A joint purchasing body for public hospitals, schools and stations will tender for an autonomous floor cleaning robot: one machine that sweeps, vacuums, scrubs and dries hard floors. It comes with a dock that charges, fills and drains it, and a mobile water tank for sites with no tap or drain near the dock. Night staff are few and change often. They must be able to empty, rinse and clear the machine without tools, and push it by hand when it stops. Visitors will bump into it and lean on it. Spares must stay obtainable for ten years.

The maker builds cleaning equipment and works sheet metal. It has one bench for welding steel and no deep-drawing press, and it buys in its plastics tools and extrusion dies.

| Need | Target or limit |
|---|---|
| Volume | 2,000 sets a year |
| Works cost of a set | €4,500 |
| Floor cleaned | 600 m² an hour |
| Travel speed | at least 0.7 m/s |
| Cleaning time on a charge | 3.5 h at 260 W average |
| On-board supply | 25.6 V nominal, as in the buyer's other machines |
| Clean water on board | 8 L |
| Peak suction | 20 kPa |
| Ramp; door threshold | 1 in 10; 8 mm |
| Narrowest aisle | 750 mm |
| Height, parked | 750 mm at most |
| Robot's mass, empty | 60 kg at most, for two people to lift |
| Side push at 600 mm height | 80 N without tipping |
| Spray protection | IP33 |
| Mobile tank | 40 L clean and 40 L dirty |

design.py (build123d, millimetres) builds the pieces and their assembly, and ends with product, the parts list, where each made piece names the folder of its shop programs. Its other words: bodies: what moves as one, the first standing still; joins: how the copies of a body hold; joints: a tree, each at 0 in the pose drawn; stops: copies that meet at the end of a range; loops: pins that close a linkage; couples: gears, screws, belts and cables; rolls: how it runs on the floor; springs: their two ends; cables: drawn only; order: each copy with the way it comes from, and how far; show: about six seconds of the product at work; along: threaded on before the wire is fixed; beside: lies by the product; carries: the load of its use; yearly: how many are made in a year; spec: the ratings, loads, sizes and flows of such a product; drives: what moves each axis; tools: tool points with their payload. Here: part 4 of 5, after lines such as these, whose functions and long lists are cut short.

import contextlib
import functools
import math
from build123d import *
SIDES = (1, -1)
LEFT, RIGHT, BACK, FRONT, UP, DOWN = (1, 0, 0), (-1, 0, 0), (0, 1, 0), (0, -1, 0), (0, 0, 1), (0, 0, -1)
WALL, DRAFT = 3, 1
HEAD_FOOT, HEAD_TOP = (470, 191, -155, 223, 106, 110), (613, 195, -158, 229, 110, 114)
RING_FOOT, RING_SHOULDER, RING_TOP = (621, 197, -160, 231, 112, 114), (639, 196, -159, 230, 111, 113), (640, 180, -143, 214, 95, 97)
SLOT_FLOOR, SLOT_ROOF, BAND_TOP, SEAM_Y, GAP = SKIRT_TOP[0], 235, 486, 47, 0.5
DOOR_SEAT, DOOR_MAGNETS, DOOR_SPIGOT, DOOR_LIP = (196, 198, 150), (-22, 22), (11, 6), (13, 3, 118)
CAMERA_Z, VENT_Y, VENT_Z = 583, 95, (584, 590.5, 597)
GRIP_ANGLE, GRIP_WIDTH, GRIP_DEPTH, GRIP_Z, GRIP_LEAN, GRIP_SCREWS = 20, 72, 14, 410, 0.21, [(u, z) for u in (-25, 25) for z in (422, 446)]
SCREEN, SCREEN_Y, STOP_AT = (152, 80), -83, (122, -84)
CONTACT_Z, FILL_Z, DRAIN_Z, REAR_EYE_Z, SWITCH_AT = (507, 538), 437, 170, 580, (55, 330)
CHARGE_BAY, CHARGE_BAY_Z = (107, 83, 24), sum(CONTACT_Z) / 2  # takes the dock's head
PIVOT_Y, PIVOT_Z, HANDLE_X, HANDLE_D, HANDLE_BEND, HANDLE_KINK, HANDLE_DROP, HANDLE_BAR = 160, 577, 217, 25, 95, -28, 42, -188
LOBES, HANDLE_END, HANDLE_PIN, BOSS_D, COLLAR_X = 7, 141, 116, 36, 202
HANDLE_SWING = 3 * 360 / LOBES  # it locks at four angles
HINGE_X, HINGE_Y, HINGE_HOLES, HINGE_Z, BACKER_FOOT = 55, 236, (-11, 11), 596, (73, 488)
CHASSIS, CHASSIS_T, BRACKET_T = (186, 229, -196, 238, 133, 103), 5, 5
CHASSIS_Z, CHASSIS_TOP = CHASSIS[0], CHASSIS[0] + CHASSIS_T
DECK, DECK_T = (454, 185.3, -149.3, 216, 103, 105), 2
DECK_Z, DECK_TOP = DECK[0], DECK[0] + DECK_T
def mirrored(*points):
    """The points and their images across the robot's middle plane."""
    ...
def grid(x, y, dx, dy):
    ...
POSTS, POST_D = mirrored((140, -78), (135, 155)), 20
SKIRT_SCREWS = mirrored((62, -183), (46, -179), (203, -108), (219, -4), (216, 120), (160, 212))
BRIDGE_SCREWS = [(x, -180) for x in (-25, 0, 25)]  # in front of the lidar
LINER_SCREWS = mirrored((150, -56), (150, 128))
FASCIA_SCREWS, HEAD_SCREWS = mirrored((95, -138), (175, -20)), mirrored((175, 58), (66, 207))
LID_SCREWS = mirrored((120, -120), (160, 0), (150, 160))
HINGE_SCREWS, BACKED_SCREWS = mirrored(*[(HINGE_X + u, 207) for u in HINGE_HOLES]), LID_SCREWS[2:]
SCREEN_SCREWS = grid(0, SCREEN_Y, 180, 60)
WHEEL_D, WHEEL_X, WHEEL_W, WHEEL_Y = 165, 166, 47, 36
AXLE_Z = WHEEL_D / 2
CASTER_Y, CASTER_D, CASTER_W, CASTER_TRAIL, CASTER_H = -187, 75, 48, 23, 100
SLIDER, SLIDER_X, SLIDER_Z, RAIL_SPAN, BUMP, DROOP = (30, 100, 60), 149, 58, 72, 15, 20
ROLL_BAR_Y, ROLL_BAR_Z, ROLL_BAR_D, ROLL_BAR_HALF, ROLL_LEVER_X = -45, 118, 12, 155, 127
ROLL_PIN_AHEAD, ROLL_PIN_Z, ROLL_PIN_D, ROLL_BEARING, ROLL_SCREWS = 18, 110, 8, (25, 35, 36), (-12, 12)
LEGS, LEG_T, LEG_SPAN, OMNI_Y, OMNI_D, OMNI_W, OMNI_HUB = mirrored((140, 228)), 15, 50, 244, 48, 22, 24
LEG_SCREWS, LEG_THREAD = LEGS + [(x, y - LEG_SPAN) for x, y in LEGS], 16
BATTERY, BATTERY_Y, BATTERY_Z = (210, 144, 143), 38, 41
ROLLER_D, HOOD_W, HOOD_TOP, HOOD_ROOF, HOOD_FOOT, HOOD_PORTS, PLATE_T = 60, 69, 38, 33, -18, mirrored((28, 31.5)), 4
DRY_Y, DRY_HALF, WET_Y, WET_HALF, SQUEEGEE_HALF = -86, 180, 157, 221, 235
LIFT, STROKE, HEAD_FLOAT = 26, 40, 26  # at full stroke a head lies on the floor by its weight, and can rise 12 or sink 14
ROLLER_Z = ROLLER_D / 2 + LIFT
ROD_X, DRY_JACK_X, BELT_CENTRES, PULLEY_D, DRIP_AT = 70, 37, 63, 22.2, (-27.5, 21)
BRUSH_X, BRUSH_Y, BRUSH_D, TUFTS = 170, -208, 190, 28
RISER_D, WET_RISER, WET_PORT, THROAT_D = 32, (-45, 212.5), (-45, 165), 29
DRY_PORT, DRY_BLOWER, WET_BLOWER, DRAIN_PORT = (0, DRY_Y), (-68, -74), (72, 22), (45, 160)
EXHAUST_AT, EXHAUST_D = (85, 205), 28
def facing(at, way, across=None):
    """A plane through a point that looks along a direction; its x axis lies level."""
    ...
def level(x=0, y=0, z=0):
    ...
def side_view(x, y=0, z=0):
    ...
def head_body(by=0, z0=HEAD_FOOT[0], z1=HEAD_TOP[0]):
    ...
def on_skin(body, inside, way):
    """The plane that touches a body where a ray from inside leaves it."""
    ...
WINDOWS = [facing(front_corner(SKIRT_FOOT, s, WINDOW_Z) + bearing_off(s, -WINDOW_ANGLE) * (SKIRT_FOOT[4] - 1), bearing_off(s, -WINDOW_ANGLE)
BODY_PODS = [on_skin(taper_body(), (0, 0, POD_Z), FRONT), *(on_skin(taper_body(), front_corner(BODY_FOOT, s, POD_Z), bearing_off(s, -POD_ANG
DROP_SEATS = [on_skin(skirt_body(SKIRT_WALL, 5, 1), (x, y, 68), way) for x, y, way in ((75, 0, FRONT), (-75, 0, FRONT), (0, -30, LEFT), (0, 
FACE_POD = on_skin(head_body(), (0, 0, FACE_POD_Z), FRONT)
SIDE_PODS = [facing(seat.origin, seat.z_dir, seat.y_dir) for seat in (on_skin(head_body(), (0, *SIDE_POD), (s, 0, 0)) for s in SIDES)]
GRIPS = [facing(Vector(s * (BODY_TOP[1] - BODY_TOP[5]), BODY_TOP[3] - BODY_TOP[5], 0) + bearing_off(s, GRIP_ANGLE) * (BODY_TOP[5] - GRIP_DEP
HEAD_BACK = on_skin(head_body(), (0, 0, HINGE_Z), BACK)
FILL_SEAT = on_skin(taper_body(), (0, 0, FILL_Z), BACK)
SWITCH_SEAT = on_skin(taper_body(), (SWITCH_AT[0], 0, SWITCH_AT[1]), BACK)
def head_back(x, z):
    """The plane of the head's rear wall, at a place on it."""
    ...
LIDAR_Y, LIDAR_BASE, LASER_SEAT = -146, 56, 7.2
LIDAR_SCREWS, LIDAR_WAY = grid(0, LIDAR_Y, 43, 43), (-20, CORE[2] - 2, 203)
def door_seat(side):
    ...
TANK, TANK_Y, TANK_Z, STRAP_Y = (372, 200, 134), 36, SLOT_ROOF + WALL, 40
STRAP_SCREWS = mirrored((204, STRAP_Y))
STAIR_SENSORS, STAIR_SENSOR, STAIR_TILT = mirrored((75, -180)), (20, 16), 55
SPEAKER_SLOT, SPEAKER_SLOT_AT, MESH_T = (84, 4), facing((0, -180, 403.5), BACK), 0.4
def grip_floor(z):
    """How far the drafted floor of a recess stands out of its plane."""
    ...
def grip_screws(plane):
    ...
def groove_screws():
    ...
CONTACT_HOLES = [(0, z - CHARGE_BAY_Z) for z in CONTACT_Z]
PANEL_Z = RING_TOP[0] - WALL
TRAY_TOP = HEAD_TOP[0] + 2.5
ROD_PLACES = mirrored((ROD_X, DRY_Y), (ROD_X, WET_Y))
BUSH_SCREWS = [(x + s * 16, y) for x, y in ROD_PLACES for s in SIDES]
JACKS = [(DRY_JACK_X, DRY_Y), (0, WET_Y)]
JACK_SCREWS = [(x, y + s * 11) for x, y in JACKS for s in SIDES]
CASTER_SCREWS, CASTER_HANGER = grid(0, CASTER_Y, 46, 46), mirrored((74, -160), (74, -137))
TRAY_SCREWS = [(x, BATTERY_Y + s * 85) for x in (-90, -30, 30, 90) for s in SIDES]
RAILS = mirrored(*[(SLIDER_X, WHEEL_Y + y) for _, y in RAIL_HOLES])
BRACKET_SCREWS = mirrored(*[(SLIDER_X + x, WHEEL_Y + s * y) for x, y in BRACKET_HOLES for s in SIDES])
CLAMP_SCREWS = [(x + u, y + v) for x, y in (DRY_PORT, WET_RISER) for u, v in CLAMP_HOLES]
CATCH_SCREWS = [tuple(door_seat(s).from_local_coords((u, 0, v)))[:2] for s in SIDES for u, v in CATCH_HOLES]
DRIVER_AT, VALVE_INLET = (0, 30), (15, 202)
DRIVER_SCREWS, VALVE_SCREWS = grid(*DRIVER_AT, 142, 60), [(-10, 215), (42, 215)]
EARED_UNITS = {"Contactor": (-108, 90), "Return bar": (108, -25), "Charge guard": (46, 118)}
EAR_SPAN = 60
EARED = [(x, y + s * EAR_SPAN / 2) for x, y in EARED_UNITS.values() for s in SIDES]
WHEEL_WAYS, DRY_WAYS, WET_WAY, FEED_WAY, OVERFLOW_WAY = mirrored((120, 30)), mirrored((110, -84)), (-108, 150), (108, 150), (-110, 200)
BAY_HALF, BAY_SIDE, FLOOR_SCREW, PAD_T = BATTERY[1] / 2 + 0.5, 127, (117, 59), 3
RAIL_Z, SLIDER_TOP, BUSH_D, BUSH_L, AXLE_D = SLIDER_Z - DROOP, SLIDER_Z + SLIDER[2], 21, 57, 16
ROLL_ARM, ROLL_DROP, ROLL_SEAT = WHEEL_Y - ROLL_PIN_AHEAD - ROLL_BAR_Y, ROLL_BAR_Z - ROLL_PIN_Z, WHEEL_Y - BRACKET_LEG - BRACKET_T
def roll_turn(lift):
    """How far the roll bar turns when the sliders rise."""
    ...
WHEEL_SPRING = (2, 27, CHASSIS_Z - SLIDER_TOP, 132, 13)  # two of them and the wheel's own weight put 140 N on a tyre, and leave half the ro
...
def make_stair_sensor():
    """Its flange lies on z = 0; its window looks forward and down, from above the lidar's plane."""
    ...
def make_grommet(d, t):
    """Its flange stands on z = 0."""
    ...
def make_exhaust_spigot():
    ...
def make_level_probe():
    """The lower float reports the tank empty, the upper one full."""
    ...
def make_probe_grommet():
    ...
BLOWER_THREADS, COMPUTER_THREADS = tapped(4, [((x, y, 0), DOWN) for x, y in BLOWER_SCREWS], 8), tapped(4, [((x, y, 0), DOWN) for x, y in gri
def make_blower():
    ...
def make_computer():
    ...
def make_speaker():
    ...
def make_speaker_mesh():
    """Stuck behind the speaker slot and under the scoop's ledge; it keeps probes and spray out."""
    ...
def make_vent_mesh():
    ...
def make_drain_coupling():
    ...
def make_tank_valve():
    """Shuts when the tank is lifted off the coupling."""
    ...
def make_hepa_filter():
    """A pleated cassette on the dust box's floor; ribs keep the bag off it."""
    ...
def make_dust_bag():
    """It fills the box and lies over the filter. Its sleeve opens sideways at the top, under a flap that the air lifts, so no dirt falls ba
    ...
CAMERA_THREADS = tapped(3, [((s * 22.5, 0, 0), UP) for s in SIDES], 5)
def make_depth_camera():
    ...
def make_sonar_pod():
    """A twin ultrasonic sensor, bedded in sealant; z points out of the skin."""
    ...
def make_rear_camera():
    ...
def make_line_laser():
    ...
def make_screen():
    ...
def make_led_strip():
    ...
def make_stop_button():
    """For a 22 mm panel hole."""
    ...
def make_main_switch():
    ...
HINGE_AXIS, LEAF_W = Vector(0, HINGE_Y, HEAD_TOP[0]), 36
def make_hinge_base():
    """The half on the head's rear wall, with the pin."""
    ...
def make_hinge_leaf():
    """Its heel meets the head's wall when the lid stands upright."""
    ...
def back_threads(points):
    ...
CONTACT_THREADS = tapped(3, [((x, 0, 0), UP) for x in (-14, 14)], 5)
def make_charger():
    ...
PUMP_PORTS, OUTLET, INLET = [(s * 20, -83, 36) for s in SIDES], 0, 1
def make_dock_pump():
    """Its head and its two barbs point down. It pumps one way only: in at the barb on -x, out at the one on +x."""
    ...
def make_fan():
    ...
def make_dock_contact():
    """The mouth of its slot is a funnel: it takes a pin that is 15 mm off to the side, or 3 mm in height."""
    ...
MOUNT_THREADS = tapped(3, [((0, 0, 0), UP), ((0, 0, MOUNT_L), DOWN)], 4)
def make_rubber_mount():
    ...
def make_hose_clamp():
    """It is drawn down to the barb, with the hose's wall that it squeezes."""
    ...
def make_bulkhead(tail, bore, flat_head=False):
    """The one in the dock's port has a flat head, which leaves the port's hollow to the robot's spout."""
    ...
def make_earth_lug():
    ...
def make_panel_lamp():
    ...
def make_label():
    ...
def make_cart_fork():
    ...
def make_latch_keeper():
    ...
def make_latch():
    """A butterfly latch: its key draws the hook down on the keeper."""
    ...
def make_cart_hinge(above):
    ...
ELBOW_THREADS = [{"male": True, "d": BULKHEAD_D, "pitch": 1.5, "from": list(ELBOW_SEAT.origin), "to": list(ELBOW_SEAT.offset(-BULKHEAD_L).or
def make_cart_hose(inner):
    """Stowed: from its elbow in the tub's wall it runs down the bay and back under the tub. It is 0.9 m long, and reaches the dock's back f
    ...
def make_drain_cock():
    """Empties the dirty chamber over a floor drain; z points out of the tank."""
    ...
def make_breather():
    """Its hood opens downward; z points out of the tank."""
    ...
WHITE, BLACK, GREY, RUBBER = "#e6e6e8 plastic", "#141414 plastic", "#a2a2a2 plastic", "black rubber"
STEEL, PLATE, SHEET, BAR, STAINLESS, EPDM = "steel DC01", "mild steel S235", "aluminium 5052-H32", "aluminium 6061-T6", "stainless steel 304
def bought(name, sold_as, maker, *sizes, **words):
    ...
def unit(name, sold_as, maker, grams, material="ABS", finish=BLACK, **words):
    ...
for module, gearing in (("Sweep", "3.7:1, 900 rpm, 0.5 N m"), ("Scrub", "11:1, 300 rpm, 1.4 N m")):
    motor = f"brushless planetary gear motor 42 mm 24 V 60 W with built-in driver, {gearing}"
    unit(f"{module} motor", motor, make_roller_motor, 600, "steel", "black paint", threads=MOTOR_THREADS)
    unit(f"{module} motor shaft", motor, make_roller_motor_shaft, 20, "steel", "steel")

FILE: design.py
unit("Filler cap", "rubber cap for a 28 mm bore", make_filler_cap, 12, EPDM, "#2a6fd0 plastic")
unit("Drain strainer", "push-on strainer basket 1 mm, for a 29 mm boss", functools.partial(strainer, 33, 30, 28.2), 5, "TPE", WHITE)
unit("Level sensor", "capacitive level sensor M12 x 1, 12 V 10 mA, NPN", make_level_sensor, 15, "PA6", threads=threaded(12, 1, 0.5, 22))
unit("Sensor nut", "lock nut M12x1", functools.partial(make_nut, 12, 17, 4), 1, "PA6", threads=threaded(12, 1, 0, 4, False))
unit("Drop sensor", "time-of-flight cliff sensor 5 V 0.1 W, CAN", make_drop_sensor, 6)
unit("Stair sensor", "time-of-flight cliff sensor 5 V 0.1 W, 1 m, with flange, CAN", make_stair_sensor, 8)
for d, t in ((20, DECK_T), (22, CHASSIS_T), (28, CHASSIS_T)):
    unit(f"Grommet {d}", f"cable grommet for a {d} mm hole", functools.partial(make_grommet, d, t), 1.5, EPDM, RUBBER)
unit("Exhaust spigot", "grommet spigot for a 28 mm hole", make_exhaust_spigot, 6, EPDM, RUBBER)
PROBE = "two-point float switch with grommet for a 16 mm hole"
unit("Level probe", PROBE, make_level_probe, 12, "PP", WHITE)
unit("Probe grommet", PROBE, make_probe_grommet, 2, EPDM, RUBBER)
unit("Blower", "brushless bypass blower 24 V 200 W 20 kPa with built-in driver", make_blower, 620, "PA6-GF30", threads=BLOWER_THREADS)
unit("Computer", "navigation computer 12 V 15 W with IMU, 4G and Wi-Fi", make_computer, 450, "aluminium", "black paint", threads=COMPUTER_THREADS)
unit("Speaker", "loudspeaker 44 mm 4 ohm 3 W", make_speaker, 40)
for name, size, maker in (("Speaker mesh", "98 x 22", make_speaker_mesh), ("Vent mesh", "43 x 26", make_vent_mesh)):
    unit(name, f"self-adhesive water-repellent vent mesh {size}, IP54", maker, 0.5, "PET")
unit("Drain coupling", "bulkhead spigot M16 with hose barb", make_drain_coupling, 7, "acetal (POM)", threads=threaded(16, 1.5, 0, -12))
unit("Tank valve", "self-closing outlet valve with O-ring, for a 24 mm hole", make_tank_valve, 7)
unit("HEPA filter", "HEPA cassette H13 76 x 70 x 37", make_hepa_filter, 45, "felt", "white felt")
unit("Dust bag", "fleece dust bag 1.5 L with inlet sleeve and non-return flap", make_dust_bag, 35, "felt", "white felt")
unit("Depth camera", "structured-light depth camera, USB 5 V 2 W", make_depth_camera, 75, "aluminium", "black paint", threads=CAMERA_THREADS)
unit("Sonar pod", "twin ultrasonic sensor 5 V, CAN", make_sonar_pod, 18, finish=WHITE)
unit("Fascia sonar", "twin ultrasonic sensor 5 V, CAN, black", make_sonar_pod, 18)
unit("Rear camera", "panel camera 14 mm, USB 5 V 1 W", make_rear_camera, 6)
unit("Line laser", "line laser ranging module 5 V 0.5 W", make_line_laser, 8)
unit("Screen", "7 inch touch screen 12 V 4 W", make_screen, 260, "glass", "#0c0c0e plastic")
unit("LED strip", "side-lit LED strip 12 V 8 W, self-adhesive", make_led_strip, 25, "silicone", "#19f0f5 plastic")
unit("Stop button", "emergency stop button 22 mm, two break contacts 30 V 10 A", make_stop_button, 40, finish="#e0202c plastic", threads=threaded(22, 1, 0, -14))
unit("Main switch", "latching push switch 22 mm 24 V 10 A", make_main_switch, 25, threads=threaded(22, 1, 0, -14))
TORQUE_HINGE = "torque hinge 4.5 N m with 90 degree stop"
unit("Hinge base", TORQUE_HINGE, make_hinge_base, 30, "zinc", "steel")
unit("Hinge leaf", TORQUE_HINGE, make_hinge_leaf, 22, "zinc", "steel")

unit("Charger", "sealed battery charger 100-240 V to 29.2 V 10 A, fused, with enable input and 4 A auxiliary output", make_charger, 1100, "aluminium", "aluminium", threads=back_threads(CHARGER_SCREWS))
unit("Dock pump", "diaphragm pump 24 V 40 W, 4 L/min", make_dock_pump, 620, threads=back_threads(DOCK_PUMP_SCREWS))
unit("Fan", "fan 80 mm 24 V 2 W", make_fan, 80, threads=back_threads(FAN_SCREWS))
unit("Dock contact", "sprung charging jaw 30 V 20 A", make_dock_contact, 25, threads=CONTACT_THREADS)
unit("Rubber mount", "rubber mount 10 x 10, M3 both ends, 40 Shore", make_rubber_mount, 2, "rubber NR", RUBBER, threads=MOUNT_THREADS)
unit("Hose clamp", "ear clamp for 14 mm hose", make_hose_clamp, 2, STAINLESS, "steel")
unit("Cord gland", "cable gland M20 with strain relief", functools.partial(make_bulkhead, 13, 8), 10, "PA6", threads=threaded(20, 1.5, 0, -10))
unit("Hose union", "bulkhead quick-coupling plug M20 with 10 mm barb", functools.partial(make_bulkhead, 10, 7), 10, "PP", threads=threaded(20, 1.5, 0, -10))
unit("Port union", "flat-headed bulkhead fitting M20 with 10 mm barb", functools.partial(make_bulkhead, 10, 7, flat_head=True), 6, "PP", threads=threaded(20, 1.5, 0, -10))
unit("Earth lug", "toothed ring terminal M4", make_earth_lug, 1, "brass", "nickel")
unit("Charge lug", "toothed ring terminal M4", make_earth_lug, 1, "brass", "nickel")
unit("Dock lamp", "panel LED 5 mm, green, 24 V 10 mA", make_panel_lamp, 1, "PC", "#50e090 plastic")
unit("Code label", "self-adhesive matt film label 150 x 52", make_label, 3, "PET", "#fbfbf8 plastic")
CART_CASTER, LATCH, CART_HINGE = "swivel caster 50 mm with grip-ring stem, 40 kg", "butterfly latch 40 mm", "butt hinge 40 x 48"
unit("Cart fork", CART_CASTER, make_cart_fork, 110, "steel", "zinc steel")
unit("Cart wheel", CART_CASTER, functools.partial(make_caster_wheel, 50, 10), 35, "TPU", RUBBER)
unit("Latch", LATCH, make_latch, 45, STAINLESS, "steel")
unit("Latch keeper", LATCH, make_latch_keeper, 11, STAINLESS, "steel")
unit("Tub hinge", CART_HINGE, functools.partial(make_cart_hinge, False), 15, STAINLESS, "steel")
unit("Cart lid hinge", CART_HINGE, functools.partial(make_cart_hinge, True), 13, STAINLESS, "steel")

for name, inner in (("Cart hose", False), ("Inner cart hose", True)):
    unit(name, "hose 16 x 22 x 900 with " + ("swivel " if inner else "") + "M20 bulkhead elbow, flat seal and self-closing quick coupling", functools.partial(make_cart_hose, inner), 300, EPDM, RUBBER, threads=ELBOW_THREADS)
unit("Drain cock", "bulkhead ball cock M20 with flat seal, bore 14", make_drain_cock, 25, "PP", threads=threaded(BULKHEAD_D, 1.5, 0, -BULKHEAD_L))
unit("Breather", "push-in tank breather with splash hood, for a 12 mm hole", make_breather, 3, EPDM, RUBBER)

# ---- Where each copy lies, in the order in which it goes in
PLACES, BODIES, JOINS, JOINTS, LOOPS, COUPLES, DRIVES, STOPS, SPRING_ENDS, WHEELS, ORDER = {}, {"frame": []}, [], [], [], [], [], [], [], [], []
BENCHES = [(ORDER, "frame", Location())]
HERE, HAND = [Location()], {1: "left", -1: "right"}


def place(name, places, body=None):
    """Adds copies of a piece, and gives their names."""
    _, usual, stand = BENCHES[-1]
    first = len(PLACES.setdefault(name, []))
    PLACES[name] += [stand * Location(spot) for spot in places]
    names = [f"{name}-{k + 1}" for k in range(first, len(PLACES[name]))]
    BODIES.setdefault(body or usual, []).extend(names)
    return names


def step(names, way=None, travel=60):
    steps, _, stand = BENCHES[-1]
    steps.append({"put": names, **({"from": list((stand * Pos(way)).position - stand.position), "travel": travel} if way and steps else {})})


def fit(name, places, way=None, travel=60, body=None, **joins):
    """Puts copies in; a keyword names a join and the copy that they are joined to."""
    names = place(name, places, body)
    step(names, way, travel)
    JOINS.extend([copy, other, kind] for kind, other in joins.items() for copy in names)
    return names[0]


def fit_unit(parts, way=None, travel=60):
    """Puts in the parts of one bought unit: (name, place, body)."""
    names = [place(name, [spot], body)[0] for name, spot, body in parts]
    step(names, way, travel)
    return names


@contextlib.contextmanager
def bench(group, way=None, travel=200, body=None, stand=None):
    """What is fitted inside is built aside, and then goes in as one."""
    BENCHES.append(([], body or BENCHES[-1][1], stand or BENCHES[-1][2]))
    yield
    ORDER.append({"group": group, "steps": BENCHES.pop()[0]})
    step(["@" + group], way, travel)


def screws(standard, d, length, seats, body=None):
    """Each seat is the plane under a head."""
    size = f"{d}x{length}" if standard == "TAPPING" else f"M{d}x{length}"
    name = {"ISO4762": "Cap screw ", "ISO7380": "Button screw ", "TAPPING": "Tapping screw "}[standard] + size
    bought(name, f"{standard} {size}", make_screw, standard, d, length, finish="blackened steel" if size == "M3x8" else "stainless steel")
    for way in dict.fromkeys(tuple(round(v, 5) for v in seat.z_dir) for seat in seats):
        fit(name, [seat for seat in seats if seat.z_dir.dot(Vector(way)) > 0.99999], way, length + 2, body)


def clinch(d, seats, sheet):
    """Each seat is the sheet's face on which a nut's body lies."""
    for way in dict.fromkeys(tuple(round(v, 5) for v in seat.z_dir) for seat in seats):
        fit(f"Clinch nut M{d}", [seat for seat in seats if seat.z_dir.dot(Vector(way)) > 0.99999], way, 5, press=sheet)


def on(points, z, way=UP):
    return [facing((x, y, z), way) for x, y in points]


def over(plane, points, out=0, behind=False):
    """Planes over a plane's points; behind turns them round."""
    return [facing(plane.from_local_coords((*point, out)), -plane.z_dir if behind else plane.z_dir) for point in points]


def joint(name, kind, parent, at, axis, **words):
    JOINTS.append({"name": name, "type": kind, "on": parent, "moves": name, "at": list(at), "axis": list(axis), **words})


def drive(name, by, rated, peak, speed, **words):
    DRIVES.append({"joint": name, "by": list(by), "rated": rated, "peak": peak, "speed": speed, **words})


def spring(name, seat, length, low, high, way, travel):
    """Puts in a coil spring that stands on a plane, between two bodies."""
    SPRING_ENDS.append({"copy": fit(name, [seat], way, travel), "from": [low, list(seat.origin)], "to": [high, list(seat.offset(length).origin)]})


def bearing(spot, inner, outer, way):
    """A 608 bearing between two bodies."""
    return fit_unit([("Bearing inner ring", spot, inner), ("Bearing outer ring", spot, outer)], way, 40)


def suspension(side):
    slide, wheel, out, inward = f"{HAND[side]} slider", f"{HAND[side]} wheel", (side, 0, 0), (-side, 0, 0)
    x, rails = side * SLIDER_X, [point for point in RAILS if point[0] * side > 0]
    for at in rails:
        rod = fit("Guide rod", on([at], RAIL_Z), DOWN)
        screws("ISO7380", 5, 16, on([at], CHASSIS_TOP))
        buffer = fit("Wheel buffer", on([at], CHASSIS_Z, DOWN), DOWN, ROD_L + 5, press=rod)
        spring("Wheel spring", level(*at, SLIDER_TOP), WHEEL_SPRING[2], slide, "frame", DOWN, ROD_L + 5)
    with bench(slide, DOWN, 110, slide):
        slider = fit("Wheel slider", [Pos(x, WHEEL_Y) * Rot(0, 0, 90 - 90 * side)])
        bushes = [fit("Wheel bush", on([at], SLIDER_TOP - BUSH_L), UP, glue=slider) for at in rails]
        fit("Roll pin", [facing((side * (ROLL_LEVER_X - 1), WHEEL_Y - ROLL_PIN_AHEAD, ROLL_PIN_Z), out)], inward, 20, press=slider)
    bracket = fit("Rail bracket", [Pos(x, WHEEL_Y) * Rot(0, 0, turn) for turn in (0, 180)], DOWN)
    screws("ISO7380", 5, 10, on([point for point in BRACKET_SCREWS if point[0] * side > 0], CHASSIS_Z - BRACKET_T, DOWN))
    screws("ISO7380", 5, 16, on(rails, RAIL_Z - BRACKET_T, DOWN))
    axle = facing((x + side * AXLE_L / 2, WHEEL_Y, AXLE_Z), out)
    stator, rotor, tyre = fit_unit([("Hub stator", axle, slide), ("Hub rotor", axle, wheel), ("Tyre", axle, wheel)], out)
    fit("Axle nut", over(axle, [(0, 0)], -AXLE_L, True), inward, 15, slide)
    fit("Axle set screw", on([(x, WHEEL_Y)], AXLE_Z - AXLE_FLAT - 12, DOWN), DOWN, 20, slide)
    joint(slide, "slide", "frame", (x, WHEEL_Y, AXLE_Z), UP, range=[-DROOP, BUMP])
    STOPS.extend({"joint": slide, "at": end, "between": pair} for end, pair in ((-DROOP, [slider, bracket]), (BUMP, [bushes[-1], buffer])))
    joint(wheel, "hinge", slide, (side * (WHEEL_X + WHEEL_W / 2), WHEEL_Y, AXLE_Z), LEFT)
    drive(wheel, (stator, rotor), 6.5, 13, 556, brake=True)
    WHEELS.append([wheel, tyre])


def roll_bar():
    with bench("roll bar", FRONT, 250):
        bar = fit("Roll bar", [side_view(0, ROLL_BAR_Y, ROLL_BAR_Z)], body="roll bar")
        for side in SIDES:
            fit("Roll lever", [side_view(side * (ROLL_LEVER_X + BRACKET_T / 2) - BRACKET_T / 2, ROLL_BAR_Y, ROLL_BAR_Z)], (side, 0, 0), 40, "roll bar", weld=bar)
            LOOPS.append({"between": ["roll bar", f"{HAND[side]} slider"], "type": "slot", "at": [side * (ROLL_LEVER_X + BRACKET_T / 2), ROLL_BAR_Y + ROLL_ARM, ROLL_PIN_Z], "axis": list(LEFT), "along": list(BACK)})
        for side in SIDES:
            fit("Roll bearing", [Pos(side * SLIDER_X, ROLL_BAR_Y, ROLL_BAR_Z) * Rot(0, 90 - 90 * side, 0)], (side, 0, 0), 30)
    screws("ISO7380", 4, 40, [facing((s * SLIDER_X, ROLL_SEAT - ROLL_BEARING[1], ROLL_BAR_Z + z), FRONT) for s in SIDES for z in ROLL_SCREWS])
    joint("roll bar", "hinge", "frame", (0, ROLL_BAR_Y, ROLL_BAR_Z), LEFT, range=[roll_turn(-DROOP), roll_turn(BUMP)])


def caster():
    with bench("caster", DOWN):
        fit("Caster bracket", HERE)
        swivel, hub = Pos(0, CASTER_Y), (0, CASTER_Y - CASTER_TRAIL, CASTER_D / 2)
        WHEELS.append(["caster wheel", fit_unit([("Caster plate", swivel, None), ("Caster fork", swivel, "caster swivel"), ("Caster wheel", facing(hub, LEFT), "caster wheel")], DOWN)[2]])
        screws("ISO7380", 5, 10, on(CASTER_SCREWS, CASTER_H + BRACKET_T))
    screws("ISO7380", 5, 10, on(CASTER_HANGER, CHASSIS_Z - BRACKET_T, DOWN))
    joint("caster swivel", "hinge", "frame", (0, CASTER_Y, CASTER_H - 10), UP)
    joint("caster wheel", "hinge", "caster swivel", hub, LEFT)


def omni_wheels():
    for side, (x, _) in zip(SIDES, LEGS):
        omni, out = f"{HAND[side]} omni wheel", (side, 0, 0)
        axle = facing((x + side * LEG_T / 2, OMNI_Y, OMNI_D / 2), out)
        with bench(f"{HAND[side]} leg", BACK, 100):
            fit("Leg", [Pos(x)])
            WHEELS.append([omni, fit_unit([("Omni hub", axle, None), ("Omni wheel", axle.offset(OMNI_HUB / 2), omni)], out, 20)[1]])
            screws("ISO7380", 8, 35, [axle.offset(OMNI_HUB)])
        screws("ISO7380", 6, 16, on([point for point in LEG_SCREWS if point[0] == x], CHASSIS_TOP))
        joint(omni, "hinge", "frame", axle.offset(OMNI_HUB / 2).origin, LEFT)


def roller(job, head, y, half, sleeve, torque, speed):
    """The belt drive on a hood's right end, the roller, and the idler plate that keeps it in.
    Two thumb screws free the plate: the scrub roller then comes out by the left door, and the sweeping roller, lowered, under the skirt."""
    z, housing_x = ROLLER_Z, -half - PLATE_T - 3
    spin, rotor, plate = f"{job.lower()} roller", f"{job.lower()} motor", side_view(-half - PLATE_T, y, z)
    along = lambda at, up=0: side_view(housing_x + at, y, z + up)
    with bench(f"{job.lower()} drive", RIGHT, 130):
        drive_plate = fit("Drive plate", [plate])
        motor = fit_unit([(f"{job} motor", side_view(-half, y, z + BELT_CENTRES), None), (f"{job} motor shaft", side_view(-half, y, z + BELT_CENTRES), rotor)], LEFT, 25)
        screws("ISO7380", 4, 10, over(plate, MOTOR_SCREWS, behind=True))
    screws("ISO7380", 4, 12, over(plate, HOOD_PORTS, behind=True))
    with bench(f"{job.lower()} spindle", RIGHT):
        shaft = fit("Drive shaft", [along(0)], body=spin)
        fit("Drive pin", [facing((housing_x + HOUSING_L + DOG_PIN, y - 10, z), BACK)], BACK, 25, spin, press=shaft)
        first = bearing(along(HOUSING_L - 7), spin, None, RIGHT)
        fit("Bearing spacer", [along(7)], RIGHT, 40, spin)
        housing = fit("Bearing housing", [along(0)], RIGHT, 45)
        second = bearing(along(0), spin, None, RIGHT)  # each is pressed on by its inner ring, and slides into the housing
        JOINS.extend(join for inner, outer in (first, second) for join in ([inner, shaft, "press"], [outer, housing, "glue"]))
    screws("ISO7380", 3, 6, over(along(0), HOUSING_SCREWS, behind=True))
    pulleys = []
    for up, body in ((0, spin), (BELT_CENTRES, rotor)):
        pulleys.append(fit("Pulley", [along(0, up)], RIGHT, 20, body))
    belt = place("Belt", [along(0)])
    BENCHES[-1][0].append({"put": belt, "in_place": "wound"})  # the endless belt is looped over the pulleys as they slide on
    for up, body in ((0, spin), (BELT_CENTRES, rotor)):
        fit("Pulley set screw", on([(housing_x - PULLEY_SCREW, y)], z + up + 7.5), UP, 8, body)
    fit("Belt guard", [plate], RIGHT, 25)
    screws("ISO7380", 4, 6, over(plate, GUARD_SCREWS, -1, True))
    with bench(spin, LEFT, 2 * half + 10, spin):
        core = fit(f"{job} core", [side_view(0, y, z)])
        for x, way in zip(plug_places(half), (RIGHT, LEFT)):
            plug = fit("Core plug", [side_view(x, y, z)], way, press=core)
            fit("Plug pin", [Pos(x + PLUG_PIN, y, z + 9.9)], UP, 10, press=core)
        fit(sleeve, [side_view(0, y, z)], LEFT, 2 * half, glue=core)
        inner, outer = bearing(side_view(half - CORE_GAP - 7, y, z), head, spin, LEFT)
    with bench(f"{job.lower()} idler", LEFT):
        fit("Idler plate", [side_view(half, y, z)])
        fit("Idler stub", [facing((half, y, z), RIGHT)], RIGHT)
        screws("ISO7380", 4, 12, [side_view(half + PLATE_T, y, z)])
    fit("Thumb screw", over(side_view(half + PLATE_T, y, z), HOOD_PORTS), LEFT, 14)
    JOINS.append([outer, plug, "press"])
    joint(spin, "hinge", head, (0, y, z), LEFT)
    joint(rotor, "hinge", head, (-half, y, z + BELT_CENTRES), LEFT)
    COUPLES.append({"follows": rotor, "drive": spin, "between": pulleys[::-1], "belt": belt[0]})
    drive(spin, motor, torque, 2 * torque, speed)
    return drive_plate


@contextlib.contextmanager
def module(kind, jack, facing_way):
    """A hood with its guide rods and lug, on its actuator."""
    y, lift, head = jack[1], f"{kind.lower()} lift", f"{kind.lower()} head"
    turn, rods = Rot(0, 0, 90 - 90 * facing_way), mirrored((ROD_X, y))
    actuator = fit_unit([("Actuator", Pos(*jack, CHASSIS_TOP), None), ("Actuator rod", Pos(*jack, HOOD_Z + LUG_EYE) * turn, lift)], UP, 100)
    screws("ISO7380", 3, 10, on([point for point in JACK_SCREWS if point[0] == jack[0]], CHASSIS_Z, DOWN))
    with bench(f"{kind.lower()} module", DOWN, 180, head):
        fit(f"{kind} hood", [side_view(0, y, ROLLER_Z)])
        lug = fit("Lift lug", [Pos(*jack, HOOD_Z) * turn], UP)
        screws("ISO7380", 4, 8, on([(jack[0] + x, y + facing_way * u) for x, u in LUG_SCREWS], HOOD_Z + 2))
        fit("Guide rod", on(rods, HOOD_Z), UP, 10)
        fit("Countersunk screw M5x16", on(rods, ROLLER_Z + HOOD_ROOF, DOWN), DOWN)
        yield head
    way = (0, -facing_way, 0)
    pin = fit("Shoulder screw 6x3", [facing((jack[0], y - 6 * facing_way, HOOD_Z + LUG_EYE), way)], way, 12, lift)
    joint(lift, "slide", "frame", (*jack, HOOD_Z), UP, range=[-STROKE, 0])
    joint(head, "slide", lift, (*jack, HOOD_Z), UP, range=[0, HEAD_FLOAT], after={lift: -LIFT}, holds_by="load")
    STOPS.extend({"joint": lift, "at": end, "between": actuator[::-1]} for end in (-STROKE, 0))
    STOPS.extend({"joint": head, "at": end, "between": [lug, pin]} for end in (0, HEAD_FLOAT))
    drive(lift, actuator, 150, 200, 8)


def screw_line(y, way):
    """An upright plane through the screws of a flap or lip."""
    return facing((0, y, ROLLER_Z + BLADE_V), way)


def dry_module():
    with module("Dry", JACKS[0], 1) as head:
        for name, side in (("Pickup flap", 1), ("Front lip", -1)):
            wall = screw_line(DRY_Y + side * HOOD_W / 2, (0, side, 0))
            fit(name, [wall], wall.z_dir)
            fit("Flap clamp", over(wall, mirrored((sum(FLAP_SCREWS[2:]) / 2, 0)), BLADE_T), wall.z_dir)
            screws("ISO7380", 3, 8, over(wall, [(x, 0) for x in FLAP_SCREWS], BLADE_T + 3))
        socket = fit("Dry socket", [Pos(*DRY_PORT, BRUSH_TOP)], UP)
        screws("ISO7380", 4, 8, on([(x, DRY_Y + u) for x, u in SOCKET_SCREWS], BRUSH_TOP + WALL))
        fit("Wiper", [Pos(*DRY_PORT, BRUSH_TOP + DRY_SOCKET_H)], UP, 15, press=socket)
        for side in SIDES:
            brush, axis = f"{HAND[side]} brush", Pos(side * BRUSH_X, BRUSH_Y)
            fit("Brush arm", [Pos(0, DRY_Y, BRUSH_TOP) if side > 0 else Pos(0, DRY_Y, BRUSH_TOP + 3) * Rot(0, 180, 0)], UP)
            screws("ISO7380", 4, 8, on([(side * x, DRY_Y + u) for x, u in ARM_SCREWS], BRUSH_TOP + 3))
            drive(brush, fit_unit([("Brush motor", axis, None), ("Brush shaft", axis, brush)], DOWN), 0.4, 1, 900)
            screws("ISO7380", 3, 8, on([(side * BRUSH_X + x, BRUSH_Y + y) for x, y in BRUSH_MOTOR_SCREWS], BRUSH_TOP + 3))
            joint(brush, "hinge", head, (side * BRUSH_X, BRUSH_Y, HUB_Z + 14), (0, 0, -side))
        roller("Sweep", head, DRY_Y, DRY_HALF, "Bristle sleeve", 0.5, 5400)


def wet_module():
    with module("Wet", JACKS[1], -1) as head:
        for at in mirrored((ROD_X, WET_Y)):
            spring("Head spring", level(*at, HOOD_Z), HEAD_SPRING[2], head, "frame", UP, ROD_L + 5)
        guide = fit("Guide block", [Pos(x, WET_Y, HOOD_Z) for x, _ in SQUEEGEE_PINS], UP)
        screws("ISO7380", 4, 30, on([(x, WET_Y + u) for x, _ in SQUEEGEE_PINS for u in BLOCK_SCREWS], HOOD_Z + GUIDE_BLOCK[2]))
        with bench("squeegee rail", BACK, 60, "squeegee"):
            fit("Squeegee rail", HERE)
            socket = fit("Squeegee socket", HERE, UP)
            screws("ISO7380", 3, 6, on(TRACK_SCREWS, TRACK_TOP + SOCKET_T))
            fit("Threaded insert", on(SQUEEGEE_PINS, SPRING_FLOOR), UP, 25, press=socket)
            fit("Wiper", [Pos(*WET_RISER, WET_SOCKET_TOP)], UP, 15, press=socket)
            for at in SQUEEGEE_PINS:
                spring("Squeegee spring", level(*at, SPRING_FLOOR), SQUEEGEE_SPRING[2], "squeegee", head, UP, 20)
        pin = fit("Shoulder screw 6x45", on(SQUEEGEE_PINS, HOOD_Z + GUIDE_BLOCK[2]), UP, 55, "squeegee")
        joint("squeegee", "slide", head, (0, CARRIER_Y, HOOD_Z), UP, range=[0, SQUEEGEE_TRAVEL])
        STOPS.extend({"joint": "squeegee", "at": end, "between": [part, guide]} for end, part in ((0, pin), (SQUEEGEE_TRAVEL, socket)))
        fit("Feed pump", [Pos(PUMP_X, WET_Y, HOOD_Z) * Rot(0, 0, 90)], UP)  # behind the left door
        screws("ISO7380", 4, 8, on([(PUMP_X + s * EAR_SPAN / 2, WET_Y) for s in SIDES], HOOD_Z + 3))
        plate = roller("Scrub", head, WET_Y, WET_HALF, "Pile sleeve", 1.4, 1800)
        drip = lambda x: side_view(x, WET_Y + DRIP_AT[0], ROLLER_Z + DRIP_AT[1])
        bar = fit("Drip bar", [drip(0)], RIGHT, 2 * WET_HALF + 20, glue=plate)
        fit("Drip bar plug", [drip(DRIP_ENDS[1])], LEFT, 10, press=bar)
        fit("Drip elbow", [drip(DRIP_ENDS[0])], RIGHT, 15, press=bar)


def squeegee():
    """It goes into the standing robot by the left door, as it does in service."""
    layer = facing((0, SQUEEGEE_FRONT, BLADE_LINE), BACK).offset
    with bench("squeegee", LEFT, 2 * SQUEEGEE_HALF + 30, "squeegee"):
        carrier = fit("Squeegee carrier", HERE)
        fit("Lock insert", on([SQUEEGEE_LOCK], TRACK_ROOF), UP, 10, press=carrier)
        fit("End seal", [facing((s * (SQUEEGEE_HALF - 2.55), CARRIER_Y, CARRIER_FOOT), (-s, 0, 0)) for s in SIDES], DOWN, 20, glue=carrier)
        fit("Front blade", [layer(STRIP_T)], FRONT)
        fit("Blade nut strip", [layer(0)], FRONT)
        fit("Rear blade", [layer(STRIP_T + BLADE_T + CARRIER_W)], BACK)
        fit("Blade clamp", [layer(STRIP_T + 2 * BLADE_T + CARRIER_W)], BACK)
        screws("ISO7380", 3, 25, over(layer(STRIP_T + 3 * BLADE_T + CARRIER_W), [(x, 0) for x in BLADE_SCREWS]))
    fit("Thumb screw", on([SQUEEGEE_LOCK], TRACK_TOP), UP, 14, "squeegee")


def chassis():
    plate = fit("Chassis", HERE)
    fit("Grommet 22", on([FEED_WAY, OVERFLOW_WAY, *DRY_WAYS], CHASSIS_TOP), UP, 10, press=plate)
    fit("Grommet 28", on([WET_WAY, *WHEEL_WAYS], CHASSIS_TOP), UP, 10, press=plate)
    fit("Exhaust spigot", on([EXHAUST_AT], CHASSIS_TOP), UP, 10, press=plate)
    fit("Post", on(POSTS, CHASSIS_TOP), UP)
    screws("ISO7380", 6, 16, on(POSTS, CHASSIS_Z, DOWN))
    fit("Lidar", [Pos(0, LIDAR_Y, CHASSIS_TOP)], UP)
    screws("ISO7380", 3, 10, on(LIDAR_SCREWS, CHASSIS_Z, DOWN))
    fit("Linear bush", [Pos(x, y, CHASSIS_Z) for x, y in ROD_PLACES], DOWN)
    screws("ISO4762", 4, 10, on(BUSH_SCREWS, CHASSIS_Z - 6, DOWN))
    fit("Door catch", [Plane((*tuple(seat.origin)[:2], 0), x_dir=seat.x_dir, z_dir=UP) for seat in map(door_seat, SIDES)], DOWN)
    screws("ISO7380", 4, 8, on(CATCH_SCREWS, CHASSIS_Z - 3, DOWN))
    fit("Drain valve", HERE, DOWN)
    screws("ISO7380", 4, 12, on(VALVE_SCREWS, CHASSIS_TOP))
    for name, at in (("Wheel driver", DRIVER_AT), *EARED_UNITS.items()):
        fit(name, [Pos(*at, CHASSIS_TOP)], UP)
    screws("ISO7380", 4, 8, on(DRIVER_SCREWS + EARED, CHASSIS_TOP + 3))
    for side in SIDES:
        suspension(side)
    for name, turn in (("rear", 0), ("front", 180)):
        with bench(name + " battery wall", DOWN, stand=Pos(0, BATTERY_Y) * Rot(0, 0, turn)):
            clinch(4, on(mirrored(FLOOR_SCREW), BATTERY_Z + 2), fit("Battery wall", HERE))
    screws("ISO7380", 5, 8, on(TRAY_SCREWS, CHASSIS_Z - 2, DOWN))
    roll_bar()
    clamps = [fit("Riser clamp", on([at], CHASSIS_Z - CLAMP_T), DOWN) for at in (DRY_PORT, WET_RISER)]
    screws("ISO7380", 4, 12, on(CLAMP_SCREWS, CHASSIS_Z - CLAMP_T, DOWN))
    fit("Dry riser", [Pos(*DRY_PORT, RISER_FOOT)], UP, 100, clamp=clamps[0])
    fit("Wet riser", HERE, UP, 100, clamp=clamps[1])
    for x, y in (DRY_PORT, WET_RISER):
        screws("ISO7380", 4, 20, [facing((x - CLAMP_EAR, y + CLAMP_PINCH, CHASSIS_Z - CLAMP_T / 2), RIGHT)])
    caster()
    with bench("battery", DOWN):
        fit("Battery floor", [Pos(0, BATTERY_Y)])
        battery = fit("Battery", [Pos(0, BATTERY_Y, BATTERY_Z)], UP, 160)
        fit("Battery pad", [Pos(0, BATTERY_Y + s * 40, BATTERY_Z + BATTERY[2]) for s in SIDES], UP, 10, glue=battery)
    screws("ISO7380", 4, 6, on(grid(0, BATTERY_Y, 2 * FLOOR_SCREW[0], 2 * FLOOR_SCREW[1]), BATTERY_Z - 2, DOWN))
    dry_module()
    wet_module()
    omni_wheels()
    for side in SIDES:
        fit("Side brush", [Pos(side * BRUSH_X, BRUSH_Y)], DOWN, 30, f"{HAND[side]} brush")
        fit("Brush screw", on([(side * BRUSH_X, BRUSH_Y)], HUB_Z, DOWN), DOWN, 10, f"{HAND[side]} brush")


def skirts():
    with bench("front skirt", UP, 450):
        skirt = fit("Front skirt", HERE)
        for side, plane in zip(SIDES, WINDOWS):
            pane = fit(f"{HAND[side].title()} window", HERE, -plane.z_dir, 30, glue=skirt)
            fit("Line laser", [plane.offset(-LASER_SEAT)], -plane.z_dir, 20, glue=pane)
        for seat in DROP_SEATS[:4]:
            fit("Drop sensor", [seat], -seat.z_dir, 20, glue=skirt)
    with bench("rear skirt", BACK, 100):
        fit("Drop sensor", DROP_SEATS[4:], FRONT, 20, glue=fit("Rear skirt", HERE))
    fit("Slot floor", HERE, UP, 300)
    screws("ISO7380", 4, 10, on(SKIRT_SCREWS, SLOT_FLOOR))
    screws("ISO7380", 3, 10, on(BRIDGE_SCREWS, SLOT_FLOOR))
    squeegee()
    for side in SIDES:
        seat = door_seat(side)
        with bench(f"{HAND[side]} door", seat.z_dir, 100):
            panel = fit(f"{HAND[side].title()} door", HERE)
            for u in DOOR_MAGNETS:
                fit("Door magnet", over(seat, [(u, 0)]), -seat.z_dir, 10, glue=panel, magnet=f"Door catch-{1 + (side < 0)}")

def tank_and_deck():
    liner = fit("Slot liner", HERE, UP, 300)
    screws("ISO7380", 4, 8, on(LINER_SCREWS, CHASSIS_TOP + WALL))
    fit("Stair sensor", on(STAIR_SENSORS, TANK_Z), UP, 15, glue=liner)
    top = TANK_Z + TANK[2]
    with bench("clean tank", UP, 260):
        tank = fit("Clean tank", HERE)
        fit("Tank elbow", [facing((*TANK_FILL, top), UP, FRONT), facing((*TANK_OVERFLOW, top), UP, BACK)], UP, 15, press=tank)
        fit("Outlet elbow", [facing((*TANK_OUTLET, TANK_Z), DOWN, BACK)], DOWN, 30, press=tank)
        grommet = fit("Filler grommet", on([FILLER_AT], top), UP, 15, press=tank)
        JOINS.append([fit_unit([(name, Pos(*TANK_SENSOR, top), None) for name in ("Probe grommet", "Level probe")], UP, 132)[0], tank, "press"])
    fit("Tank strap", HERE, UP, 220)
    screws("TAPPING", 3.5, 13, on(STRAP_SCREWS, TANK_Z + 13.5))
    with bench("deck", UP):
        deck = fit("Upper deck", HERE)
        clinch(3, [over(seat, [(0, 0)], -TAB_IN - DECK_T, True)[0] for seat in groove_screws()], deck)
        clinch(4, on(FASCIA_SCREWS + HEAD_SCREWS + CAMERA_FEET + FUSE_SCREWS, DECK_Z, DOWN), deck)
        clinch(5, on(PIVOT_FEET, DECK_Z, DOWN), deck)
        fit("Port seal", on(PORTS, DECK_TOP), UP, 15, press=deck)
        fit("Grommet 20", on(DECK_WAYS, DECK_Z, DOWN), DOWN, 10, press=deck)
        fit("Blower pad", on([DRY_BLOWER, WET_BLOWER], DECK_Z - (BLOWER_DROP + BLOWER_PAD_T) / 2), DOWN, 15)
        fit("Blower sleeve", on(BLOWER_HOLES, DECK_Z - BLOWER_DROP), DOWN, 15)
        fit("Blower", on([DRY_BLOWER, WET_BLOWER], DECK_Z - BLOWER_DROP), DOWN)
        screws("ISO7380", 4, 16, on(BLOWER_HOLES, DECK_TOP))
        fit("Computer", [Pos(*COMPUTER_AT, DECK_Z)], DOWN)
        screws("ISO7380", 4, 8, on(COMPUTER_SCREWS, DECK_TOP))
        fit("Drain coupling", [Pos(*DRAIN_PORT, DECK_TOP)], UP)
        fit("Coupling nut", on([DRAIN_PORT], DECK_Z, DOWN), DOWN, 40)
        with bench("controller", DOWN):
            panel = fit("Board panel", HERE)
            fit("Standoff", over(board_seat(-2), BOARD_HOLES), BACK, 12, press=panel)
            speaker = facing((0, PANEL_Y, SPEAKER_Z), FRONT)
            clinch(3, over(speaker, mirrored((27, 0)), -2, True), panel)
            clinch(4, on(PANEL_SCREWS, DECK_Z - 2, DOWN), panel)
            fit("Controller board", [board_seat(6)], FRONT)
            screws("ISO7380", 3, 6, over(board_seat(7.6), BOARD_HOLES))
            fit("Speaker", [speaker], FRONT)
            screws("ISO7380", 3, 6, over(speaker, mirrored((27, 0)), 2))
        screws("ISO7380", 4, 6, on(PANEL_SCREWS, DECK_TOP))
    JOINS.extend([riser, f"Port seal-{k}", "press"] for k, riser in enumerate(("Dry riser-1", "Wet riser-1"), 1))
    neck = fit("Filler neck", on([FILLER_AT], DECK_TOP), UP, 120, press=grommet)  # with the dirty tank out, the clean tank is filled and rinsed by hand here
    fit("Filler cap", on([FILLER_AT], DECK_TOP), UP, 15, press=neck)
    fit("Left pivot bracket", HERE, UP)
    fit("Right pivot bracket", HERE, UP)
    screws("ISO7380", 6, 16, on(POSTS[:2], DECK_TOP) + on(POSTS[2:], DECK_TOP + BRACKET_T))
    screws("ISO7380", 5, 10, on(PIVOT_FEET, DECK_TOP + BRACKET_T))
    fit("Level sensor", [facing((DIRTY_TANK[1] + 1, *LEVEL_SENSOR), LEFT)], LEFT, 15)
    fit("Sensor nut", [facing((PIVOT_PLATE + BRACKET_T, *LEVEL_SENSOR), LEFT)], LEFT, 25)


def panel_part(name, seat, wall, nut="Panel nut"):
    """A switch or gland in a hole, with its nut behind the wall."""
    part = fit(name, [seat], seat.z_dir, 40)
    fit(nut, over(seat, [(0, 0)], -wall, True), -seat.z_dir, 40)
    return part


def shells():
    with bench("front shell", FRONT, 300):
        shell = fit("Front shell", HERE)
        fit("Speaker mesh", HERE, BACK, 20, glue=shell)
        for plane in BODY_PODS:
            fit("Sonar pod", [plane], plane.z_dir, 25, glue=shell)
    with bench("rear shell", BACK, 250):
        shell = fit("Rear shell", HERE)
        for plane in GRIPS:
            fit("Grip plate", [plane], plane.z_dir, 30)
            screws("ISO7380", 4, 12, [seat.offset(4) for seat in grip_screws(plane)])
            fit("Grip nut", [over(plane, [(u, z)], grip_floor(z) - WALL - 0.09, True)[0] for u, z in GRIP_SCREWS], -plane.z_dir, 10)
        panel_part("Main switch", SWITCH_SEAT, WALL)
    with bench("fill port", FILL_SEAT.z_dir, 70):
        port = fit("Fill port", [FILL_SEAT])
        fit("Hose connector", over(FILL_SEAT, [(0, 0)], -FILL_L, True), -FILL_SEAT.z_dir, 20, press=port)
    JOINS.append([port, shell, "glue"])
    for name, at in FUSE_BLOCKS.items():
        fit(name, [Pos(*at, DECK_TOP)], UP)
    screws("ISO7380", 4, 8, on(FUSE_SCREWS, DECK_TOP + 3))
    fit("Neck ring", HERE, UP, 160)
    screws("ISO7380", 3, 6, groove_screws())
    with bench("head", UP, 160):
        shell = fit("Head shell", HERE)
        for plane in SIDE_PODS:
            fit("Sonar pod", [plane], plane.z_dir, 25, glue=shell)
        for side in SIDES:
            wall = on_skin(head_body(WALL), (0, VENT_Y - 1, VENT_Z[1]), (side, 0, 0))
            fit("Vent mesh", [wall.offset(-MESH_T - 0.02)], -wall.z_dir, 20, glue=shell)
        fit("Rear camera", [head_back(0, REAR_EYE_Z)], HEAD_BACK.z_dir, 20, glue=shell)
        bay = head_back(0, CHARGE_BAY_Z)
        cup = fit("Charge bay", [bay], bay.z_dir, 30, glue=shell)
        fit("Charge contact", over(bay, CONTACT_HOLES, 2 - CHARGE_BAY[2]), bay.z_dir, 30, press=cup)
        lugs = [facing(seat.origin, seat.z_dir, LEFT) for seat in over(bay, CONTACT_HOLES, 2 - CHARGE_BAY[2] - PIN_NECK, True)]
        fit("Charge lug", lugs, -bay.z_dir, 10)
        screws("ISO7380", 4, 8, [seat.offset(1.2) for seat in lugs])
        fit("Hinge backer", [HEAD_BACK.offset(-WALL - BRACKET_T)], -HEAD_BACK.z_dir, 30)
        screws("ISO7380", 4, 8, [head_back(*point) for point in mirrored(BACKER_FOOT)])
    screws("ISO7380", 4, 25, on(HEAD_SCREWS, HEAD_FOOT[0] + WALL))
    with bench("fascia", UP, 150):
        fit("Fascia sonar", [FACE_POD], FACE_POD.z_dir, 25, glue=fit("Fascia", HERE))
    screws("ISO7380", 4, 40, on(FASCIA_SCREWS, BAND_TOP + WALL))
    with bench("camera", UP, 170):
        fit("Camera bracket", HERE)
        camera = facing((0, CAMERA_BACK, CAMERA_Z), FRONT)
        fit("Depth camera", [camera], FRONT)
        screws("ISO7380", 3, 6, over(camera, mirrored((22.5, 0)), -2, True))
    screws("ISO7380", 4, 6, on(CAMERA_FEET, DECK_TOP + 2))


def handle():
    locks = {}
    for side in SIDES:
        lock, out, boss_seat = f"{HAND[side]} lock", (side, 0, 0), pivot_seat(side, PIVOT_PLATE + BRACKET_T)
        seat, locks[lock] = boss_seat.offset(KNUCKLE_SEAT), LOCK_TRAVEL
        boss = fit("Pivot boss", [boss_seat], out, 100)
        screws("ISO4762", 5, 16, over(boss_seat, BOSS_SCREWS, -BRACKET_T, True))
        fit("Friction ring", [seat.offset(-RING_GAP / 2)], out, 40)
        spring("Lock spring", boss_seat.offset(SPRING_SEAT), LOCK_SPRING[2], "frame", lock, out, 40)
        with bench(lock, out, 40, lock):
            slider = fit("Lock slider", [seat])
            pin = fit("Button pin", over(seat, [(STOP_R, 0)], 0.5), out, 15, press=slider)
        knuckle = fit("Knuckle", [Plane(seat.origin, x_dir=BACK, z_dir=out)], out, 40, "handle")
        fit("Shoulder screw 6x35", [boss_seat.offset(SPRING_SEAT + 35)], out, 60)
        fit("Pivot cap", [seat.offset(KNUCKLE_L)], out, 15, lock, press=pin)
        joint(lock, "slide", "frame", seat.origin, (-side, 0, 0), range=[0, LOCK_TRAVEL])
        STOPS.extend({"joint": lock, "at": end, "between": [slider, other]} for end, other in ((0, knuckle), (LOCK_TRAVEL, boss)))
    fit("Handle", HERE, FRONT, 350, "handle")
    for k, side in enumerate(SIDES, 1):
        fit("Handle pin", [facing((side * (HANDLE_X - 15), HANDLE_PIN, PIVOT_Z), (side, 0, 0))], (side, 0, 0), 35, "handle", press=f"Knuckle-{k}")
    joint("handle", "hinge", "frame", (0, PIVOT_Y, PIVOT_Z), RIGHT, range=[0, HANDLE_SWING], after=locks, holds_by=[slider, knuckle])
    STOPS.extend({"joint": "handle", "at": end, "between": [knuckle, pin]} for end in (0, HANDLE_SWING))


def boxes_and_lid():
    for name, rim in (("Dust box", DUST_BOX), ("Dirty tank", DIRTY_TANK)):
        with bench(name.lower(), UP, 170, name.lower()):
            box = fit(name, HERE)
            if rim is DUST_BOX:
                fit("HEPA filter", [Pos(*DRY_BLOWER, BOX_FLOOR + WALL)], UP, 140, press=box)
                fit("Dust bag", [Pos(*DRY_PORT, BOX_FLOOR + WALL + 1)], UP, 140, press=box)
            else:
                fit("Tank valve", [Pos(*DRAIN_PORT, BOX_FLOOR)], UP, 150, glue=box)
                fit("Drain strainer", [Pos(*DRAIN_PORT, BOX_FLOOR + WALL)], UP, 150, press=box)
                with bench("float", UP, 60, "float"):
                    bell = fit("Float", [Pos(*WET_BLOWER, FLOAT_Z)])
                    fit("Float weight", on([WET_BLOWER], FLOAT_TOP - FLOAT_ROOF, DOWN), DOWN, 25, glue=bell)
                    seal = fit("Float pad", [Pos(*WET_BLOWER, FLOAT_TOP)], UP, 10, glue=bell)
                seat = fit("Float seat", [Pos(*WET_BLOWER, SEAT_Z)], UP, 20, glue=box)
            with bench(name.lower() + " lid", UP, 20):
                cover = fit(name + " lid", HERE)
                gasket = fit(name + " gasket", [Pos(0, 0, rim[0])], DOWN, 15, glue=cover)
            JOINS.append([gasket, box, "press"])
        joint(name.lower(), "slide", "frame", (0, (rim[2] + rim[3]) / 2, BOX_FLOOR), UP, range=[0, 170], comes_out=True, holds_by="hand", after={"lid": 90})  # seated, its collars grip the seals
    joint("float", "slide", "dirty tank", (*WET_BLOWER, FLOAT_Z), UP, range=[0, FLOAT_RISE], holds_by="load")
    STOPS.extend({"joint": "float", "at": end, "between": pair} for end, pair in ((0, [bell, box]), (FLOAT_RISE, [seal, seat])))
    with bench("lid", HEAD_BACK.y_dir, 60, "lid"):
        with bench("lid top"):
            panel = fit("Lid panel", HERE)
            fit("Screen", [Pos(0, SCREEN_Y, PANEL_Z)], DOWN, glue=panel)  # its flange is bonded all round with elastic sealant, against spray
            screws("TAPPING", 3.5, 9.5, on(SCREEN_SCREWS, PANEL_Z - 10.5, DOWN))
            panel_part("Stop button", level(*STOP_AT, RING_TOP[0]), WALL)
        fit("Light ring", HERE, DOWN)
        with bench("lid tray", DOWN):
            fit("LED strip", HERE, UP, 20, glue=fit("Lid tray", HERE))
            fit("Lid backer", [Pos(0, 0, TRAY_TOP), Pos(0, 0, TRAY_TOP + BRACKET_T) * Rot(0, 180, 0)], UP, 20)
            for side in SIDES:
                hinge = fit_unit([("Hinge leaf", Pos(side * HINGE_X), None), ("Hinge base", Pos(side * HINGE_X), "frame")], DOWN, 30)
            screws("ISO7380", 4, 10, on(HINGE_SCREWS, HEAD_TOP[0] - 2, DOWN))
        screws("TAPPING", 3.5, 13, on(LID_SCREWS[:2], HEAD_TOP[0], DOWN))
        screws("TAPPING", 3.5, 16, on(BACKED_SCREWS, HEAD_TOP[0], DOWN))
    screws("ISO7380", 4, 10, [head_back(s * HINGE_X + u, HINGE_Z).offset(2.5) for s in SIDES for u in HINGE_HOLES])
    joint("lid", "hinge", "frame", HINGE_AXIS, RIGHT, range=[0, 90], holds_by=hinge)
    STOPS.extend({"joint": "lid", "at": end, "between": pair} for end, pair in ((0, ["Lid tray-1", "Fascia-1"]), (90, [hinge[0], "Head shell-1"])))


DOCK, MOBILE_TANK = Pos(DOCK_AT) * Rot(0, 0, DOCK_TURN), Pos(CART_AT) * Rot(0, 0, CART_TURN)


def dock():
    with bench("dock", BACK, 300, stand=DOCK):
        fit("Dock base", HERE)
        with bench("dock frame", UP):
            frame = fit("Dock frame", HERE)
            clinch(3, [facing((s * (FRAME_HALF - FRAME_T), TOWER_SCREW_Y, z), (-s, 0, 0)) for s in SIDES for z in TOWER_SCREWS], frame)
            clinch(3, on(TOP_SCREWS, FRAME_TOP - FRAME_T, DOWN), frame)
            screws("ISO7380", 4, 10, over(dock_back(*EARTH_AT), [(0, 0)], -FRAME_T, True))
            fit("Earth lug", [dock_back(*EARTH_AT)], FRONT, 15)
            fit("Earth nut", [dock_back(*EARTH_AT).offset(1.2)], FRONT, 15)
        screws("TAPPING", 3.5, 13, on(FOOT_SCREWS, BASE_H + FRAME_T))
        with bench("dock spine", FRONT, 160):
            spine = fit("Dock spine", HERE)
            clinch(4, over(dock_back(0, 0), SPINE_SCREWS, FRAME_T), spine)
            fit("Grommet 20", [facing((SPINE_X + FRAME_T, y, z), LEFT) for y, z in SPINE_WAYS], LEFT, 10, press=spine)
        screws("ISO7380", 4, 8, over(dock_back(0, 0), SPINE_SCREWS, -FRAME_T, True))
        screws("TAPPING", 3.5, 16, on(SPINE_FEET, BASE_H + 2 * FRAME_T))
        for name, at, points in (("Charger", CHARGER_AT, CHARGER_SCREWS), ("Fan", FAN_AT, FAN_SCREWS), *(("Dock pump", at, DOCK_PUMP_SCREWS) for at in DOCK_PUMPS)):
            part = fit(name, [dock_back(*at)], FRONT)
            screws("ISO7380", 4, 8, over(dock_back(*at), points, -FRAME_T, True))
            if at in DOCK_PUMPS:
                fit("Hose clamp", [Pos(dock_back(*at).from_local_coords((x, y + 4, z))) for x, y, z in PUMP_PORTS], DOWN, 15, crimp=part)
        for name, at in zip(("Cord gland", "Hose union", "Hose union"), (GLAND_AT, *UNIONS)):
            part = panel_part(name, over(dock_back(*at), [(0, 0)], -FRAME_T, True)[0], FRAME_T, "Gland nut")
            if at in UNIONS:
                fit("Hose clamp", [dock_back(*at).offset(14)], FRONT, 15, crimp=part)
        board = dock_back(*DOCK_BOARD_AT)
        fit("Standoff", over(board, DOCK_BOARD_HOLES, -FRAME_T), BACK, 12, press=frame)
        fit("Dock board", [board.offset(8 - FRAME_T)], FRONT)
        screws("ISO7380", 3, 6, over(board, DOCK_BOARD_HOLES, 9.6 - FRAME_T))
        with bench("tower", FRONT, 200):
            tower = fit("Dock tower", HERE)
            face, collar = (dock_front(y, DOCK_HEAD_Z) for y in (DOCK_FACE, COLLAR))
            with bench("dock head", FRONT, 40):
                fit("Head carrier", [face.offset(HEAD_GAP)])
                fit("Rubber mount", over(face, HEAD_MOUNTS), BACK, 20)
                screws("ISO7380", 3, 6, over(collar, HEAD_MOUNTS))
                fit("Dock contact", [dock_front(COLLAR, z) for z in DOCK_CONTACTS], FRONT)
                screws("ISO7380", 3, 6, over(collar, [(u, v) for u, v, _ in JAW_HOLES if u], -WALL, True))
                fit("Dock head", [collar], FRONT)
                screws("TAPPING", 3.5, 13, over(collar, HEAD_PINS, -WALL, True))
            screws("ISO7380", 3, 6, over(face, HEAD_MOUNTS, -WALL, True))
            union = panel_part("Port union", dock_front(0, DRAIN_Z + DOCK_RISE), WALL, "Gland nut")
            fit("Hose clamp", [dock_front(23, DRAIN_Z + DOCK_RISE)], BACK, 20, crimp=union)
            fit("Dock port", [dock_front(0, DRAIN_Z + DOCK_RISE)], FRONT, glue=tower)
            nozzle = panel_part("Dock nozzle", dock_front(DOCK_FACE, FILL_Z + DOCK_RISE), WALL, "Nozzle nut")
            fit("Hose clamp", [dock_front(DOCK_FACE + NOZZLE_TAIL - 11, FILL_Z + DOCK_RISE)], BACK, 25, crimp=nozzle)
            fit("Code label", [facing((LABEL_AT[0], 0, LABEL_AT[1]), FRONT)], FRONT, glue=tower)
            for side in SIDES:
                fit("Dock grip", [tower_side(side, *DOCK_GRIP_AT)], (side, 0, 0), glue=tower)
            fit("Dock hatch", [tower_side(1, *HATCH_AT)], LEFT, snap=tower)
            fit("Dock lamp", [Pos(*DOCK_LAMP, TOWER_TOP + DOCK_LAMP[1] * LEAN)], UP, 15, glue=tower)
            panel_part("Stop button", facing((*DOCK_STOP, TOWER_TOP + DOCK_STOP[1] * LEAN), (0, -LEAN, 1)), WALL)
        screws("ISO7380", 3, 8, [facing((s * (TOWER_HALF + TOWER_SCREW_Y * LEAN + 0.03), TOWER_SCREW_Y, z), (s, 0, 0)) for s in SIDES for z in TOWER_SCREWS])
        screws("ISO7380", 3, 8, on(TOP_SCREWS, TOWER_TOP + TOWER_SCREW_Y * LEAN + 0.03))


def mobile_tank():
    with bench("mobile tank", BACK, 300, stand=MOBILE_TANK):
        tub = fit("Cart tub", HERE)
        fit("Cart divider", [facing((0, DIVIDER_T / 2, 0), FRONT)], UP, 450, weld=tub)
        fit("Cart plate", HERE, DOWN)
        for x, y in CART_WHEELS:
            JOINS.append([fit_unit([("Cart fork", Pos(x, y), None), ("Cart wheel", facing((x, y - 16, 25), LEFT), None)], DOWN)[0], tub, "press"])
        bay = bay_back(0, RACK_TOP - RACK_H / 2)
        fit("Hose rack", [bay], bay.z_dir, weld=tub)
        for name, places in (("Cart hose", HOSE_Y[::3]), ("Inner cart hose", HOSE_Y[1:3])):
            fit(name, [Pos(0, y) for y in places], RIGHT, 580)
        *elbows, cock = bulkhead_seats()
        fit("Gland nut", [facing(seat.offset(-CART_WALL).origin, -seat.z_dir) for seat in elbows], -bay.z_dir, 40)
        panel_part("Drain cock", cock, CART_WALL, "Gland nut")
        fit("Breather", breather_seats(), breather_seats()[0].z_dir, 15, press=tub)
        with bench("cart lid", UP):
            fit("Cart gasket", [Pos(0, 0, CART_RIM - (CART_GASKET[0] - CART_GASKET[1]) / 2)], DOWN, 10, press=fit("Cart lid", HERE))
        for x, side, halves in ((LATCH_X, -1, ("Latch", "Latch keeper")), (CART_HINGE_X, 1, ("Tub hinge", "Cart lid hinge"))):
            for s in SIDES:
                fit_unit([(name, leaf_seat(s * x, side), None) for name in halves], cart_wall(0, side).z_dir)
        for name, above in (("Tub rivet", False), ("Lid rivet", True)):
            for seat in leaf_rivets(above):
                fit(name if above or seat.z_dir.Y > 0 else "Latch rivet", [seat.offset(1.5)], seat.z_dir, 12)


for stage in (chassis, skirts, tank_and_deck, shells, handle, boxes_and_lid):
    stage()
dock()
mobile_tank()
